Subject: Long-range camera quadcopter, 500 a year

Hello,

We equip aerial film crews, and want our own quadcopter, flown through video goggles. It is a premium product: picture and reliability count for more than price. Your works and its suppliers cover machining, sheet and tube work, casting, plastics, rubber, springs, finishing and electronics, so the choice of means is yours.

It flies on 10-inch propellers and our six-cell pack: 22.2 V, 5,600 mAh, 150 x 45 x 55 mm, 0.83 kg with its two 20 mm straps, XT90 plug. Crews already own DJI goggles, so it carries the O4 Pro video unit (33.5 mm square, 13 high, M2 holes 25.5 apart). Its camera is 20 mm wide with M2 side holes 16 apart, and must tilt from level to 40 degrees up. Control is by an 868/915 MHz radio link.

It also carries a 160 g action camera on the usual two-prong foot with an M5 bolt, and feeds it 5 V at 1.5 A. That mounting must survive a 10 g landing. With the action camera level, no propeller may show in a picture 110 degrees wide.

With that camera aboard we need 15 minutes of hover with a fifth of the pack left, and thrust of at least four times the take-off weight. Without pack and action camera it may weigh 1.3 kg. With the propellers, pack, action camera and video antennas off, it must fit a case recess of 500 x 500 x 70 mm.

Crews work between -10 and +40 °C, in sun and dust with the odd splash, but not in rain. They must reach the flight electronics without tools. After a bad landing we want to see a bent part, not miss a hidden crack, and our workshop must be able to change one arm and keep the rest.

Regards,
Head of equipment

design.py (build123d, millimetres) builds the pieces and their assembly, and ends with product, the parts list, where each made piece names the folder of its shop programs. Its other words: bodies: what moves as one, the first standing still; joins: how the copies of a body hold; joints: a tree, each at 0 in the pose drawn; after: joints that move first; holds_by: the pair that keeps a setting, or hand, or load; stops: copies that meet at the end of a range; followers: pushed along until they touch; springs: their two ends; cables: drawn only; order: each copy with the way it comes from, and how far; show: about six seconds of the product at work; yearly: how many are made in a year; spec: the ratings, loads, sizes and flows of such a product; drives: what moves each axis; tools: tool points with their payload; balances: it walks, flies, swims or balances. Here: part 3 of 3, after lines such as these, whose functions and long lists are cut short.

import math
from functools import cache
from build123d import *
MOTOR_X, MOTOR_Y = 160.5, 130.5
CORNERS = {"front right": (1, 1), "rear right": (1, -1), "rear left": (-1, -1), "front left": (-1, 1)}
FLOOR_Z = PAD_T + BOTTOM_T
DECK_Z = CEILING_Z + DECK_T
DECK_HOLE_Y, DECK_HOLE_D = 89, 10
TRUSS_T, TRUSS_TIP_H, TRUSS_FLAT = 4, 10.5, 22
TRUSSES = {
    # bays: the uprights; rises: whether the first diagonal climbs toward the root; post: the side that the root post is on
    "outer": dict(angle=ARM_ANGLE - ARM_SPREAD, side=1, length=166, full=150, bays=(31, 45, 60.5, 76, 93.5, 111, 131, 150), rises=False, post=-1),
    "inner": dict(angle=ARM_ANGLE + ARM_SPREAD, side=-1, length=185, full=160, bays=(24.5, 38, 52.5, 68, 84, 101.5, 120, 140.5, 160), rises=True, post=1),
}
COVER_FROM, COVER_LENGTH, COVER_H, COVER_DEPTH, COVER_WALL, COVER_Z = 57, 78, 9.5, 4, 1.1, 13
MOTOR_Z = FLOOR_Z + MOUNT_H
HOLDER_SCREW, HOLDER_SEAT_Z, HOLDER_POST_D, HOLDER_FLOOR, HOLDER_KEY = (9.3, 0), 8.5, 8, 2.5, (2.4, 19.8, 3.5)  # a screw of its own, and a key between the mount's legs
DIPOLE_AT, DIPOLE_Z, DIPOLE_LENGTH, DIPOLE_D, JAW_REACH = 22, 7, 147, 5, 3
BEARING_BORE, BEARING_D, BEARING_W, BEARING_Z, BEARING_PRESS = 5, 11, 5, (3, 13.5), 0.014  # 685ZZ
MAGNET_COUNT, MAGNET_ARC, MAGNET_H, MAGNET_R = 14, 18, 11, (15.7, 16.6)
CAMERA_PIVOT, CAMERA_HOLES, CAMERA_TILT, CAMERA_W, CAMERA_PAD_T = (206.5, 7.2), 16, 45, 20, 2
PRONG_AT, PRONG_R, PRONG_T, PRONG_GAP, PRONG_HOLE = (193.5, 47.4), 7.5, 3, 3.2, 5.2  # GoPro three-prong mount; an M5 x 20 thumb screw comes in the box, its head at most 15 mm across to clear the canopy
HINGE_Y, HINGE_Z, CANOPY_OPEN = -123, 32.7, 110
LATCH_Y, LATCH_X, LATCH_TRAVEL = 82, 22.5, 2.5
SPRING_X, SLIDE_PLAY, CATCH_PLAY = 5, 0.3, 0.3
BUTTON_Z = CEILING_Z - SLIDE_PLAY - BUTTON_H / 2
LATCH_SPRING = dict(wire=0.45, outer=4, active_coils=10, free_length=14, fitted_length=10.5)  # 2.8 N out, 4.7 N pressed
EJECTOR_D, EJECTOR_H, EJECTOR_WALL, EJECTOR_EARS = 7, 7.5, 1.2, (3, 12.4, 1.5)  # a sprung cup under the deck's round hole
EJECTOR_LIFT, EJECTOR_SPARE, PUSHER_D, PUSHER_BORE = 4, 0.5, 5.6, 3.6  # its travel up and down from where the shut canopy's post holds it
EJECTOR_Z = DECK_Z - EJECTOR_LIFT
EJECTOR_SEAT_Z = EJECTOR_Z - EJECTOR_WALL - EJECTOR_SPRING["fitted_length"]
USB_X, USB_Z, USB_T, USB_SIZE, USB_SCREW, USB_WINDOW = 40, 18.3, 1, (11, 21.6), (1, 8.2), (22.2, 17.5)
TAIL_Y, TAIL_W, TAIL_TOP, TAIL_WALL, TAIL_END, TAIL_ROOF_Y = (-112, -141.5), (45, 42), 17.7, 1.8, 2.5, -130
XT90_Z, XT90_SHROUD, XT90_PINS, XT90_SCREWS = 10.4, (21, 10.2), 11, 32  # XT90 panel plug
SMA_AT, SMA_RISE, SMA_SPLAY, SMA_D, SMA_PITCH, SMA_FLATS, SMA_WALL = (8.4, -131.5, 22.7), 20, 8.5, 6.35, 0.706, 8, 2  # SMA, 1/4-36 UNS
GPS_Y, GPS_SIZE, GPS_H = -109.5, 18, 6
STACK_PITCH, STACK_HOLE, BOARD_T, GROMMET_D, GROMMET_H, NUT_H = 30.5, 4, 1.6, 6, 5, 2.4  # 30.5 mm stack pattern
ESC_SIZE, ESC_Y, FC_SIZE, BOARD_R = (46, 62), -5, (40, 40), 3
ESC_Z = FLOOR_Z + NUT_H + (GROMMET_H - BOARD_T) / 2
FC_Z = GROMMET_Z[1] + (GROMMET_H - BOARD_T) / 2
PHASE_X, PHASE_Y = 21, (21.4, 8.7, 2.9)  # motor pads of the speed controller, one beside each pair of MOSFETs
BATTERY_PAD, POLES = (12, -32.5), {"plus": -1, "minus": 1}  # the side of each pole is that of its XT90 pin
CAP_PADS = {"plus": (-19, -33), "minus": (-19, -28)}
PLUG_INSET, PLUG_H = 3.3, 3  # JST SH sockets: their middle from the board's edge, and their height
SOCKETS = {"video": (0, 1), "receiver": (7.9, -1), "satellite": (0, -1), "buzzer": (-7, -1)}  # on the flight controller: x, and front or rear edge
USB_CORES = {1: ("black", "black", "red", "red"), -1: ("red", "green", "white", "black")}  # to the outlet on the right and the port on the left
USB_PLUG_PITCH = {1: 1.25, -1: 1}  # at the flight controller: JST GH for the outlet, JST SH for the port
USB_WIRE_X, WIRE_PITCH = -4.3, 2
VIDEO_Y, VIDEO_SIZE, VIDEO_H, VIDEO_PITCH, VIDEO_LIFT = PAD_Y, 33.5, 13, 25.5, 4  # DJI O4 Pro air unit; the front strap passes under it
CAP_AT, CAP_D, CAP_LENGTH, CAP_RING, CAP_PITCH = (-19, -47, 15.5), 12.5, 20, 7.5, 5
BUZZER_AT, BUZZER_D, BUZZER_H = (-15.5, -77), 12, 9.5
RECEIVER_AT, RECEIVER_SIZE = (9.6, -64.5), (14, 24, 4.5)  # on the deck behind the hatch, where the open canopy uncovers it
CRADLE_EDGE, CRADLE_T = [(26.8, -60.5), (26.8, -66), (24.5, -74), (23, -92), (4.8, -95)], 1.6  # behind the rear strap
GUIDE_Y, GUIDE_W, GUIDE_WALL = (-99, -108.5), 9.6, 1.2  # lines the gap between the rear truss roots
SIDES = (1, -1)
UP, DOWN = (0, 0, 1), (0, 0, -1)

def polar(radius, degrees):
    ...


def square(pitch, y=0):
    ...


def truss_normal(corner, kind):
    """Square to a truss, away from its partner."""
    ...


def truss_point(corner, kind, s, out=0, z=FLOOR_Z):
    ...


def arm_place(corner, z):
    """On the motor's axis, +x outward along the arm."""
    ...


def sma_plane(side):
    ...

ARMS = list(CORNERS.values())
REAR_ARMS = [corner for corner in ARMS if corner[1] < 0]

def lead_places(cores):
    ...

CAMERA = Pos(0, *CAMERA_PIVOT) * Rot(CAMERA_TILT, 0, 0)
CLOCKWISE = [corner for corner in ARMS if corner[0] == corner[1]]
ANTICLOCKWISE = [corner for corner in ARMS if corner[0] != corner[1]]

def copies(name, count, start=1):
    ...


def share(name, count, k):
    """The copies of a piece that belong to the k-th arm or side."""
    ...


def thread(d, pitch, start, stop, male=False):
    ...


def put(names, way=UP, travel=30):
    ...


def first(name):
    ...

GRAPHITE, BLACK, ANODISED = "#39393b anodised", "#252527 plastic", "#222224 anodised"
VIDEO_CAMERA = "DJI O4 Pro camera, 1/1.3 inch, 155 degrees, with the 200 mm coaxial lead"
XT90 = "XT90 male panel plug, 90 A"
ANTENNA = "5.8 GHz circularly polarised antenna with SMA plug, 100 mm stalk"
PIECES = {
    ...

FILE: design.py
    "Camera": {"bought": VIDEO_CAMERA, "material": "aluminium", "finish": "#303032 paint", "grams": 13,
               "threads": [thread(2, 0.4, (side * CAMERA_W / 2, 0, z), (side * (CAMERA_W / 2 - 3.2), 0, z)) for side in SIDES for z in (0, CAMERA_HOLES)]},
    "Camera lens": {"bought": VIDEO_CAMERA, "material": "glass", "finish": "#101216 paint", "grams": 2},
    "Video unit": {"bought": "DJI O4 Pro video transmitter module, 7.4 to 26.4 V 10 W", "material": "aluminium", "finish": "#48494c paint", "grams": 17,
                   "threads": [thread(2, 0.4, (*point, 0), (*point, 5)) for point in square(VIDEO_PITCH)]},
    "Video spacer": {"bought": "aluminium spacer 2.2 x 4 x 4", "material": "aluminium", "finish": ANODISED, "grams": 0.1},
    "Grommet": {"bought": "silicone damping grommet M3 x 5 for 4 mm holes", "material": "silicone", "finish": "black rubber", "grams": 0.1},
    "Battery plug": {"bought": XT90, "material": "PA6", "finish": "black plastic", "grams": 6,
                     "threads": [thread(3, 0.5, (side * XT90_SCREWS / 2, 0, -TAIL_END), (side * XT90_SCREWS / 2, 0, -TAIL_END - 4)) for side in SIDES]},
    "Battery plug pin": {"bought": XT90, "material": "brass", "finish": "gold", "grams": 2.3},
    "SMA socket": {"bought": "SMA bulkhead socket with 200 mm U.FL pigtail", "material": "brass", "finish": "gold", "grams": 3,
                   "threads": [thread(SMA_D, SMA_PITCH, (0, 0, -SMA_WALL), (0, 0, 8), True)]},
    "SMA nut": {"bought": "SMA panel nut 1/4-36", "material": "brass", "finish": "gold", "grams": 0.4, "threads": [thread(SMA_D, SMA_PITCH, (0, 0, 0), (0, 0, 2))]},
    "Antenna plug": {"bought": ANTENNA, "material": "brass", "finish": "gold", "grams": 3, "threads": [thread(SMA_D, SMA_PITCH, (0, 0, 4), (0, 0, 8))]},
    "Video antenna": {"bought": ANTENNA, "material": "PC", "finish": BLACK, "grams": 8},
    "Dipole": {"bought": "868/915 MHz dipole antenna with U.FL lead", "material": "PVC", "finish": "black plastic", "grams": 3.5},
    "Capacitor": {"bought": "low-ESR electrolytic capacitor 1000 uF 35 V, 12.5 x 20", "material": "aluminium", "finish": "black plastic", "grams": 4},
    "Buzzer": {"bought": "active buzzer 5 V 30 mA, 12 x 9.5", "material": "PBT-GF30", "finish": "black plastic", "grams": 2},
    "Receiver": {"bought": "ExpressLRS 868/915 MHz diversity receiver module 5 V 0.5 W", "material": "FR4", "finish": "black plastic", "grams": 3},
    "Satellite module": {"bought": "M10 satellite receiver module with ceramic patch, 5 V 0.2 W", "material": "ceramic", "finish": "#4a4a4c plastic", "grams": 7},
}


def rotor_copies(k):
    corner = ARMS[k]
    prop = f"Clockwise propeller-{CLOCKWISE.index(corner) + 1}" if corner in CLOCKWISE else f"Anticlockwise propeller-{ANTICLOCKWISE.index(corner) + 1}"
    return [*[f"{name}-{k + 1}" for name in ("Bell", "Flux ring", "Motor shaft", "Shaft O-ring", "Shaft washer", "Shaft screw", "Propeller nut")],
            *share("Magnet", MAGNET_COUNT, k), *share("Bearing inner ring", 2, k), prop]


def motor_joins(k):
    n = k + 1
    return [[f"Stator-{n}", f"Motor base-{n}", "glue"], [f"Motor shaft-{n}", f"Bell-{n}", "press"], [f"Flux ring-{n}", f"Bell-{n}", "glue"],
            *[[magnet, f"Flux ring-{n}", "glue"] for magnet in share("Magnet", MAGNET_COUNT, k)],
            *[[ring, f"Motor base-{n}", "press"] for ring in share("Bearing outer ring", 2, k)],
            [f"Bearing inner ring-{2 * n}", f"Motor shaft-{n}", "press"]]


def arm_steps(k):
    n, corner = k + 1, ARMS[k]
    rings = list(zip(share("Bearing outer ring", 2, k), share("Bearing inner ring", 2, k)))
    steps = [
        {"group": f"rotor {n}", "steps": [first(f"Bell-{n}"), put(f"Motor shaft-{n}", DOWN, 40), put(f"Flux ring-{n}", DOWN), put(share("Magnet", MAGNET_COUNT, k), DOWN)]},
        {"group": f"motor {n}", "steps": [first(f"Motor base-{n}"), put(rings[0], DOWN), put(rings[1]), put([f"Stator-{n}", f"Winding-{n}"]), put(f"@rotor {n}"),
                                          *[put(f"{name}-{n}", DOWN) for name in ("Shaft O-ring", "Shaft washer", "Shaft screw")]]}]
    arm = [first(f"Motor mount-{n}"), put(f"@motor {n}"), put(share("Motor screw", 4, k), DOWN)]
    for j, (kind, sizes) in enumerate(TRUSSES.items()):
        out = truss_normal(corner, kind)
        steps.append({"group": f"{kind} truss {n}", "steps": [
            first(f"{kind.capitalize()} truss-{n}"), put(share("Root post", 1, 2 * k + j), out * sizes["post"], 15), put(share("Root screw", 2, 2 * k + j), out * -sizes["post"], 15),
            *([put(f"Wire cover-{n}", -out, 15)] if kind == "inner" else [])]})
        arm += [put(f"@{kind} truss {n}", out, 20), put(share("Tip screw", 2, 2 * k + j), out, 15)]
    if corner in REAR_ARMS:
        j, inboard = REAR_ARMS.index(corner) + 1, arm_place(corner, 0).x_axis.direction * -(JAW_REACH + DIPOLE_D / 2 + 0.1)
        steps.append({"group": f"dipole {j}", "steps": [first(f"Dipole holder-{j}"), {"put": [f"Dipole-{j}"], "path": [[round(v, 3) for v in inboard], [0, 0, 20]]}]})
        arm += [put(f"@dipole {j}", DOWN), put(f"Holder screw-{j}", DOWN)]
    return [*steps, {"group": f"arm {n}", "steps": arm}]


RIGHT, LEFT, AHEAD, ASTERN = (1, 0, 0), (-1, 0, 0), (0, 1, 0), (0, -1, 0)
OUTWARD = list(enumerate((RIGHT, LEFT)))
ORDER = [
    first("Bottom plate-1"), put(copies("Stack screw", 4), DOWN), put(copies("Stack nut", 4)),
    put(copies("Video spacer", 4)), put("Video unit-1"), put(copies("Video screw", 4), DOWN),
    {"group": "cradle", "steps": [first("Cradle-1"), put("Capacitor-1", AHEAD), put("Buzzer-1")]}, put("@cradle"), put(copies("Cradle screw", 2), DOWN),
    *[step for k in range(4) for step in (*arm_steps(k), put(f"@arm {k + 1}"), put(share("Bottom screw", 2, k), DOWN))],
    put(copies("Tail spacer", 2)), put(copies("Bottom screw", 2, 9), DOWN),
    {"group": "tail", "steps": [first("Tail block-1"), {"put": ["Battery plug-1", *copies("Battery plug pin", 2)], "path": [[0, 3, 0], [0, 0, -25]]}, put(copies("Plug screw", 2), ASTERN)]},
    put("@tail"),
    {"group": "sockets", "steps": [first("Antenna mount-1"), *[step for k, side in enumerate(SIDES) for step in (
        {"put": [f"SMA socket-{k + 1}"], "path": [list(sma_plane(side).z_dir * -10.5), [0, 0, -20]]}, put(f"SMA nut-{k + 1}", sma_plane(side).z_dir))]]},
    put("@sockets"),
    *[{"group": board.lower(), "steps": [first(f"{board}-1"), put(share("Grommet", 4, k), travel=10)]} for k, board in enumerate(("Speed controller", "Flight controller"))],
    {"group": "heat sink", "steps": [first("Heat sink-1"), put("Gap pad-1", DOWN, 10)]},
    put("@speed controller"), put("@heat sink"), put("@flight controller"), put(copies("Stack lock nut", 4)),
    {"group": "mount", "steps": [first("Action camera mount-1"), put("Mount nut-1", RIGHT, 10), *[put(share("Mount insert", 2, k), way, 10) for k, way in OUTWARD]]},
    {"group": "nose", "steps": [first("Right cheek-1"), put(["Nose spacer-1", "Nose block-1"], LEFT), put("@mount", LEFT), put(share("Cheek screw", 5, 0), RIGHT),
                                put("Camera pad-1", LEFT), put(["Camera-1", "Camera lens-1"], LEFT), put(share("Camera screw", 2, 0), RIGHT), put("Camera pad-2", LEFT),
                                put("Left cheek-1", LEFT), put(share("Cheek screw", 5, 1), LEFT), put(share("Camera screw", 2, 1), LEFT)]},
    put("@nose"), put(copies("Bottom screw", 2, 11), DOWN),
    *[step for k, board in enumerate(("USB outlet board", "USB port board")) for step in (
        {"group": board, "steps": [first(f"Middle panel-{k + 1}"), put(f"{board}-1", (LEFT, RIGHT)[k]), put(share("USB screw", 2, k))]}, put(f"@{board}"))],
    put(["Right front panel-1", "Left front panel-1", "Right rear panel-1", "Left rear panel-1"]),
    {"group": "latch", "steps": [first("Latch housing-1"), put(copies("Release button", 2)), put(copies("Latch spring", 2)), put("Ejector spring-1"), put("Ejector-1")]},
    {"group": "deck", "steps": [first("Deck-1"), put("@latch", DOWN), put(copies("Latch screw", 8)),
                                put("Baffle-1"), put(copies("Baffle screw", 2)), put(copies("Baffle nut", 2), DOWN)]},
    put("@deck"), put(copies("Deck screw", 10)),
    put("Hinge block-1"), put(copies("Tail screw", 2)), put("Satellite module-1"), put("Receiver-1", RIGHT),
    {**put("Canopy-1", travel=40), "aside": {f"Release button-{k + 1}": [-side * LATCH_TRAVEL, 0, 0] for k, side in enumerate(SIDES)}},
    *[put(f"{name}-{k + 1}", way, 15) for k, way in OUTWARD for name in ("Hinge bush", "Hinge screw")],
    *[put([f"Antenna plug-{k + 1}", f"Video antenna-{k + 1}"], sma_plane(side).z_dir, 15) for k, side in enumerate(SIDES)],
    put(copies("Battery pad", 2), DOWN),
    put([*copies("Clockwise propeller", 2), *copies("Anticlockwise propeller", 2)]), put(copies("Propeller nut", 4)),
]


def cable(d, colour, points, last_body="frame"):
    """A cable through points; at each it runs from the one before toward the one after."""
    points = [Vector(point) for point in points]
    ways = [((points[min(k + 1, len(points) - 1)] - p).normalized() if k + 1 < len(points) else Vector()) + ((p - points[k - 1]).normalized() if k else Vector()) for k, p in enumerate(points)]
    return {"d": d, "finish": f"{colour} rubber", "through": [
        [last_body if k == len(points) - 1 else "frame", [round(v, 2) for v in p], [round(v, 3) for v in way.normalized()]] for k, (p, way) in enumerate(zip(points, ways))]}


def phase_wire(corner, k):
    """The three leave the winding side by side, turn on edge, and lie along the inner truss."""
    (sx, sy), shift, lying = corner, (k - 1) * 2.35, -TRUSS_T / 2 - 1.4
    motor = [truss_point(corner, "inner", s, out + shift, MOTOR_Z + z) for s, out, z in ((20.5, -13.5, 5.2), (28.5, -10.5, 3.2))]
    twist = truss_point(corner, "inner", 40, -6.2 + 0.7 * shift, COVER_Z + 2.8 + 0.7 * shift)
    arm = [truss_point(corner, "inner", s, lying, COVER_Z + shift) for s in (COVER_FROM - 5, COVER_FROM + 5, COVER_FROM + COVER_LENGTH, 160)]
    root = truss_point(corner, "inner", 176, lying - 2.2, COVER_Z + 1.6 + shift)
    ways = ([(5, 1.2, 1.7)], [(4.2, 10.6, 4.2), (1.4, 5, 3)], [(4.2, 16.6, 6.5), (2.2, 10, 5.6), (1.2, 4.6, 3.4)])[k]
    pad = [(sx * (PHASE_X + x), sy * (PHASE_Y[k] + y), ESC_TOP + z) for x, y, z in (*ways, (0, 0, 1.1))]
    return cable(2.2, "black", [*motor, twist, *arm, root, *pad])


def battery_lead(pole, colour):
    """The two pass the cradle's guide one above the other."""
    side = POLES[pole]
    z = FLOOR_Z + CRADLE_T + 5 + 2.4 * side
    route = [(XT90_PINS / 2, TAIL_Y[1] + 18.8, XT90_Z), (1.05, GUIDE_Y[1] + 1, z), (1.05, GUIDE_Y[0] - 1, z), (2.6, -82, z + 1 - side), (4.8, -64, 13.5), (8.4, -46, 14), (*BATTERY_PAD, ESC_TOP + 2.6)]
    return cable(5, colour, [(side * x, y, height) for x, y, height in route])


def capacitor_lead(pole, colour, level):
    (x, y), z = CAP_PADS[pole], CAP_AT[2] + level * CAP_PITCH / 2
    return cable(1.2, colour, [(x, CAP_AT[1], z), (x, y - 9, z - 0.4), (x, y, ESC_TOP + 0.6)])


def dipole_lead(corner):
    """It is plugged into the receiver once the deck is on, and loops down through the hatch; the left one crosses over the battery leads."""
    side, inside = corner[0], -TRUSS_T / 2 - 0.8
    x = RECEIVER_AT[0] + 3.4 + side
    start = (x, RECEIVER_AT[1] + RECEIVER_SIZE[1] / 2, DECK_Z + 3)
    loop = [(x, y - 46, z + DECK_Z - 3.25) for y, z in (polar(6.25, angle) for angle in (90, 45, 0, -45, -90))]
    aft = [(17, -72, 14), (20, -90, 9.6)] if side > 0 else [(11.5, -82, 17.5), (8.5, -91.5, 17.8), (0, -94, 18.2), (-13, -94, 16)]
    tip = [(arm_place(corner, 0) * Pos(*point)).position for point in ((-14, 0, 8), (HOLDER_SCREW[0], 5.2, DIPOLE_Z), (DIPOLE_AT - DIPOLE_D / 2, 0, DIPOLE_Z))]
    return cable(1.2, "black", [start, *loop, *aft, (side * 20.9, -99, 11), (side * 22.3, -105.2, 9),
                                *[truss_point(corner, "outer", s, inside - off, 6.2) for s, off in ((138, 0), (120, 0), (60, 0), (52, 0.2), (44, 2))], *tip])


def ribbon(colours, points):
    """Cores side by side at the 1 mm pitch of a JST SH plug."""
    return [cable(0.8, colour, [(x + k - (len(colours) - 1) / 2, y, z) for x, y, z in points]) for k, colour in enumerate(colours)]


def socket_lead(name, points, colours=("red", "black", "white", "yellow")):
    """From a socket of the flight controller: supply, ground, transmit and receive."""
    x, edge = SOCKETS[name]
    return ribbon(colours[::-edge], [(x, edge * y, FC_TOP + PLUG_H / 2) for y in (FC_MOUTH, FC_MOUTH + 4)] + points)


ESC_TOP, FC_TOP = ESC_Z + BOARD_T, FC_Z + BOARD_T
ESC_MOUTH, FC_MOUTH = ESC_SIZE[1] / 2 - ESC_Y - 0.6, FC_SIZE[1] / 2 - 0.6
HARNESS_R = (FC_Z - ESC_TOP - PLUG_H) / 2
# Supply rails
#   VBAT, 22.2 V (25.2 V full) from the 6S pack by the XT90 plug, plus on the left: 13 A in hover, 90 A lasting, 200 A for seconds at full throttle;
#     two 10 AWG leads to the speed controller, with the 1000 uF capacitor and a 26 V suppressor diode.
#   The motors' path has no fuse, since one that blew would drop the aircraft: the flight controller watches the pack's volts and amperes, and cuts the motors back to 90 A before the plug overheats.
#   VBAT, 1.3 A at most, behind a 2 A fuse: speed controller to flight controller by the ten-way harness, on two 1 A contacts each way. It feeds three step-down converters:
#     5 V, 0.4 A, through a diode: receiver, satellite module, buzzer and the 3.3 V regulator. The USB port feeds this rail alone, through a second diode.
#     12 V, 0.85 A, behind a 1 A fuse of its own: the video unit.
#     5 V, 1.5 A, behind a 1 A fuse of its own, and a resettable one at its socket: the USB-C outlet.
#   10 V and 3.3 V on the speed controller, from its own converters: gate drivers and processors.
# Loads and inputs
#   Four motors, 50 A peak: one bridge of six 40 V, 0.85 milliohm MOSFETs each, three 18 AWG silicone wires under the wire cover, soldered at the board. No encoder or brake: back-EMF, braked electrically.
#     The speed controller loses 10 W at 90 A; with the heat sink that is a rise of about 45 K.
#   Gyro, barometer and log memory: on the flight controller. Satellite module, receiver, video unit, buzzer and both USB boards: one plugged lead each to the flight controller.
#     Plugs with unlike pins are unlike: JST SH of 2 ways for the buzzer, 4 for satellite module and receiver, 5 for the USB port and 6 for the video unit; JST GH for the outlet.
#     The USB port's lines pass a TVS array at its socket.
#   Camera: coaxial bundle to the video unit. Video antennas: two pigtails. Dipoles: two coaxial leads to the receiver.
#   There is no stop button: the radio's arming switch and the failsafe stop the motors, and the battery plug is the hard disconnect.
#   The leads' plugs, and the tape that holds the dipoles' leads to the trusses, are not drawn
CABLES = [
    battery_lead("plus", "red"), battery_lead("minus", "black"),
    *[phase_wire(corner, k) for corner in ARMS for k in range(3)],
    capacitor_lead("plus", "red", -1), capacitor_lead("minus", "black", 1),
    *ribbon(("black", "black", "red", "red", *["white"] * 4, "yellow", "green"), [  # the ten-way harness
        (0, -ESC_MOUTH, ESC_TOP + PLUG_H / 2), *[(0, y - ESC_MOUTH - 3, z + (ESC_TOP + FC_Z) / 2) for y, z in (polar(HARNESS_R, angle) for angle in (270, 225, 180, 135, 90))], (0, -FC_MOUTH, FC_Z - PLUG_H / 2)]),
    *socket_lead("video", [(0, VIDEO_Y - VIDEO_SIZE / 2, 19)], ("red", "black", "white", "grey", "brown", "yellow")),  # DJI's six-way lead: also signal ground and S.Bus
    cable(2, "black", [(0, VIDEO_Y + VIDEO_SIZE / 2, 12), (4, 76, 10.5), (7, 88, 9.5), (3, 100, 11.5), (0, 111, 15), (0, 123, 15),
                       (-8.5, 141, 8.5), (8.5, 163, 22), (2.5, 181, 21), (CAMERA * Pos(0, -4, 17.4)).position], "camera"),  # the bend in the nose is the slack for the tilt
    *[cable(1.2, "black", [(side * 9, VIDEO_Y - VIDEO_SIZE / 2, 19.5), (side * 9, 20, 24.6), (side * 7, 0, 25.8), (side * 5, -22, 25.4), (side * 3.6, -50, 22), (side * 2, -85, 21.5), (side * 1.8, -104, 20.5),
                           (side * 4.5, -115, 19), sma_plane(side).from_local_coords((0, 0, -SMA_WALL - 6))]) for side in SIDES],
    *socket_lead("receiver", [(7.9, -36, 25.5), (7.9, -46, 30), (7.9, RECEIVER_AT[1] + RECEIVER_SIZE[1] / 2, DECK_Z + 3)]),
    *socket_lead("satellite", [(0, -34, 24.5), (0, -52, 31), (0, -85, 31), (0, GPS_Y + GPS_SIZE / 2, 31)]),
    *[dipole_lead(corner) for corner in REAR_ARMS],
    *[cable(0.8, colour, [*[(side * x, y * USB_PLUG_PITCH[side] / WIRE_PITCH, FC_TOP + PLUG_H / 2) for x in (FC_MOUTH, 24)], (side * 30.5, y, 21.4), (side * (USB_X + USB_WIRE_X), y, USB_Z + USB_T + 0.5)])
      for side, cores in USB_CORES.items() for colour, y in zip(cores, lead_places(len(cores)))],
    *socket_lead("buzzer", [(-8.5, -45, 20.5), (-9, -67, 19), (*BUZZER_AT, FLOOR_Z + CRADLE_T + BUZZER_H + 0.5)], ("red", "black")),
]

CAMERA_KG, PACK_KG, THRUST = 0.16, 0.83, 31  # the action camera, the 5600 mAh pack in its straps, and the newtons of one rotor at full throttle
BUTTONS = ("right button", "left button")
SPIN = {name: (-1 if corner in CLOCKWISE else 1) for name, corner in CORNERS.items()}
product = {
    "name": "10-inch long-range FPV quadcopter",
    "yearly": 500,
    "pieces": PIECES,
    "bodies": {
        "frame": ["Bottom plate-1"],
        **{f"{name} rotor": rotor_copies(k) for k, name in enumerate(CORNERS)},
        "canopy": ["Canopy-1"],
        "camera": ["Camera-1", "Camera lens-1", *copies("Camera pad", 2), *copies("Camera screw", 4)],
        **{name: [f"Release button-{k + 1}"] for k, name in enumerate(BUTTONS)},
        "ejector": ["Ejector-1"],
    },
    "joins": [
        *[join for k in range(4) for join in motor_joins(k)],
        *[[f"Wire cover-{n}", f"Inner truss-{n}", "glue"] for n in range(1, 5)],
        *[[f"Dipole-{n}", f"Dipole holder-{n}", "glue"] for n in (1, 2)],
        *[[insert, "Action camera mount-1", "press"] for insert in copies("Mount insert", 4)],  # knurled, and melted in
        *[[pad, "Bottom plate-1", "glue"] for pad in copies("Battery pad", 2)],  # self-adhesive
        ["Capacitor-1", "Cradle-1", "glue"], ["Buzzer-1", "Cradle-1", "glue"], ["Mount nut-1", "Action camera mount-1", "glue"], ["Gap pad-1", "Heat sink-1", "glue"],
        ["Receiver-1", "Deck-1", "glue"], ["Satellite module-1", "Deck-1", "glue"],  # double-sided tape, which peels for a change
    ],
    "joints": [
        *[{"name": name, "type": "hinge", "on": "frame", "moves": f"{name} rotor", "at": [sx * MOTOR_X, sy * MOTOR_Y, MOTOR_Z + BEARING_Z[1]], "axis": [0, 0, 1]} for name, (sx, sy) in CORNERS.items()],
        *[{"name": name, "type": "slide", "on": "frame", "moves": name, "at": [side * LATCH_X, LATCH_Y, BUTTON_Z], "axis": [-side, 0, 0], "range": [0, LATCH_TRAVEL]} for name, side in zip(BUTTONS, SIDES)],
        {"name": "canopy", "type": "hinge", "on": "frame", "moves": "canopy", "at": [0, HINGE_Y, HINGE_Z], "axis": [1, 0, 0], "range": [0, CANOPY_OPEN],
         "after": {name: LATCH_TRAVEL for name in BUTTONS}, "holds_by": "hand"},  # shut, the latches hold it; open, its own weight; between, the hand
        {"name": "ejector", "type": "slide", "on": "frame", "moves": "ejector", "at": [0, DECK_HOLE_Y, EJECTOR_Z], "axis": [0, 0, 1], "range": [-EJECTOR_SPARE, EJECTOR_LIFT]},
        {"name": "camera tilt", "type": "hinge", "on": "frame", "moves": "camera", "at": [0, *CAMERA_PIVOT], "axis": [1, 0, 0], "range": [-CAMERA_TILT, 0],
         "holds_by": ["Camera pad-1", "Right cheek-1"]},  # both pads rub, and the four screws, eased to set the tilt, clamp it
    ],
    "stops": [
        {"joint": "canopy", "at": 0, "between": ["Canopy-1", "Deck-1"]},
        {"joint": "canopy", "at": CANOPY_OPEN, "between": ["Canopy-1", "Antenna mount-1"]},
        {"joint": "ejector", "at": -EJECTOR_SPARE, "between": ["Ejector-1", "Latch housing-1"]},
        {"joint": "ejector", "at": EJECTOR_LIFT, "between": ["Ejector-1", "Deck-1"]},
        *[{"joint": "camera tilt", "at": at, "between": ["Camera screw-2", "Right cheek-1"]} for at in (-CAMERA_TILT, 0)],
        *[{"joint": name, "at": at, "between": [f"Release button-{k + 1}", "Latch housing-1"]} for k, name in enumerate(BUTTONS) for at in (0, LATCH_TRAVEL)],
    ],
    "followers": [{"joint": "ejector", "between": ["Ejector-1", "Canopy-1"], "toward": 1}],
    "springs": [
        *[{"copy": f"Latch spring-{k + 1}", "from": ["frame", [side * SPRING_X, LATCH_Y, BUTTON_Z]], "to": [name, [side * (SPRING_X + LATCH_SPRING["fitted_length"]), LATCH_Y, BUTTON_Z]]}
          for k, (name, side) in enumerate(zip(BUTTONS, SIDES))],
        {"copy": "Ejector spring-1", "from": ["frame", [0, DECK_HOLE_Y, EJECTOR_SEAT_Z]], "to": ["ejector", [0, DECK_HOLE_Y, EJECTOR_Z - EJECTOR_WALL]]},
    ],
    "drives": [{"joint": name, "by": [f"Stator-{k + 1}", f"Magnet-{k * MAGNET_COUNT + 1}"], "rated": 0.25, "peak": 0.53, "speed": 120000} for k, name in enumerate(CORNERS)],
    "tools": [{"on": "Action camera mount-1", "at": [0, *PRONG_AT], "payload_kg": CAMERA_KG}, {"on": "Bottom plate-1", "at": [0, 0, 0], "payload_kg": PACK_KG}],
    "balances": True,
    "cables": CABLES,
    "order": ORDER,
    "show": [
        {"move": {name: LATCH_TRAVEL for name in BUTTONS}, "seconds": 0.3}, {"move": {"canopy": 60}, "seconds": 0.9}, {"move": {"canopy": 0}, "seconds": 0.8},
        {"move": {**{name: 0 for name in BUTTONS}, "camera tilt": -30}, "seconds": 0.6},
        {"move": {name: 360 * way for name, way in SPIN.items()}, "seconds": 1},
        {"move": {name: 2520 * way for name, way in SPIN.items()}, "seconds": 2.6, "steady": True},
    ],
    "spec": {"grams": 1070, "volts": 22.2, "watts": 280, "mates": [["Bottom plate-1", "holes 30.5"]],  # dry mass without battery; power in hover
             "loads": [{"on": "Motor mount-1", "newtons": THRUST, "way": [0, 0, 1], "at": [MOTOR_X, MOTOR_Y, MOTOR_Z]},
                       {"on": "Action camera mount-1", "newtons": round(10 * 9.8 * CAMERA_KG), "way": [0, 0, -1], "at": [0, *PRONG_AT]}]},  # a landing at 10 g
}
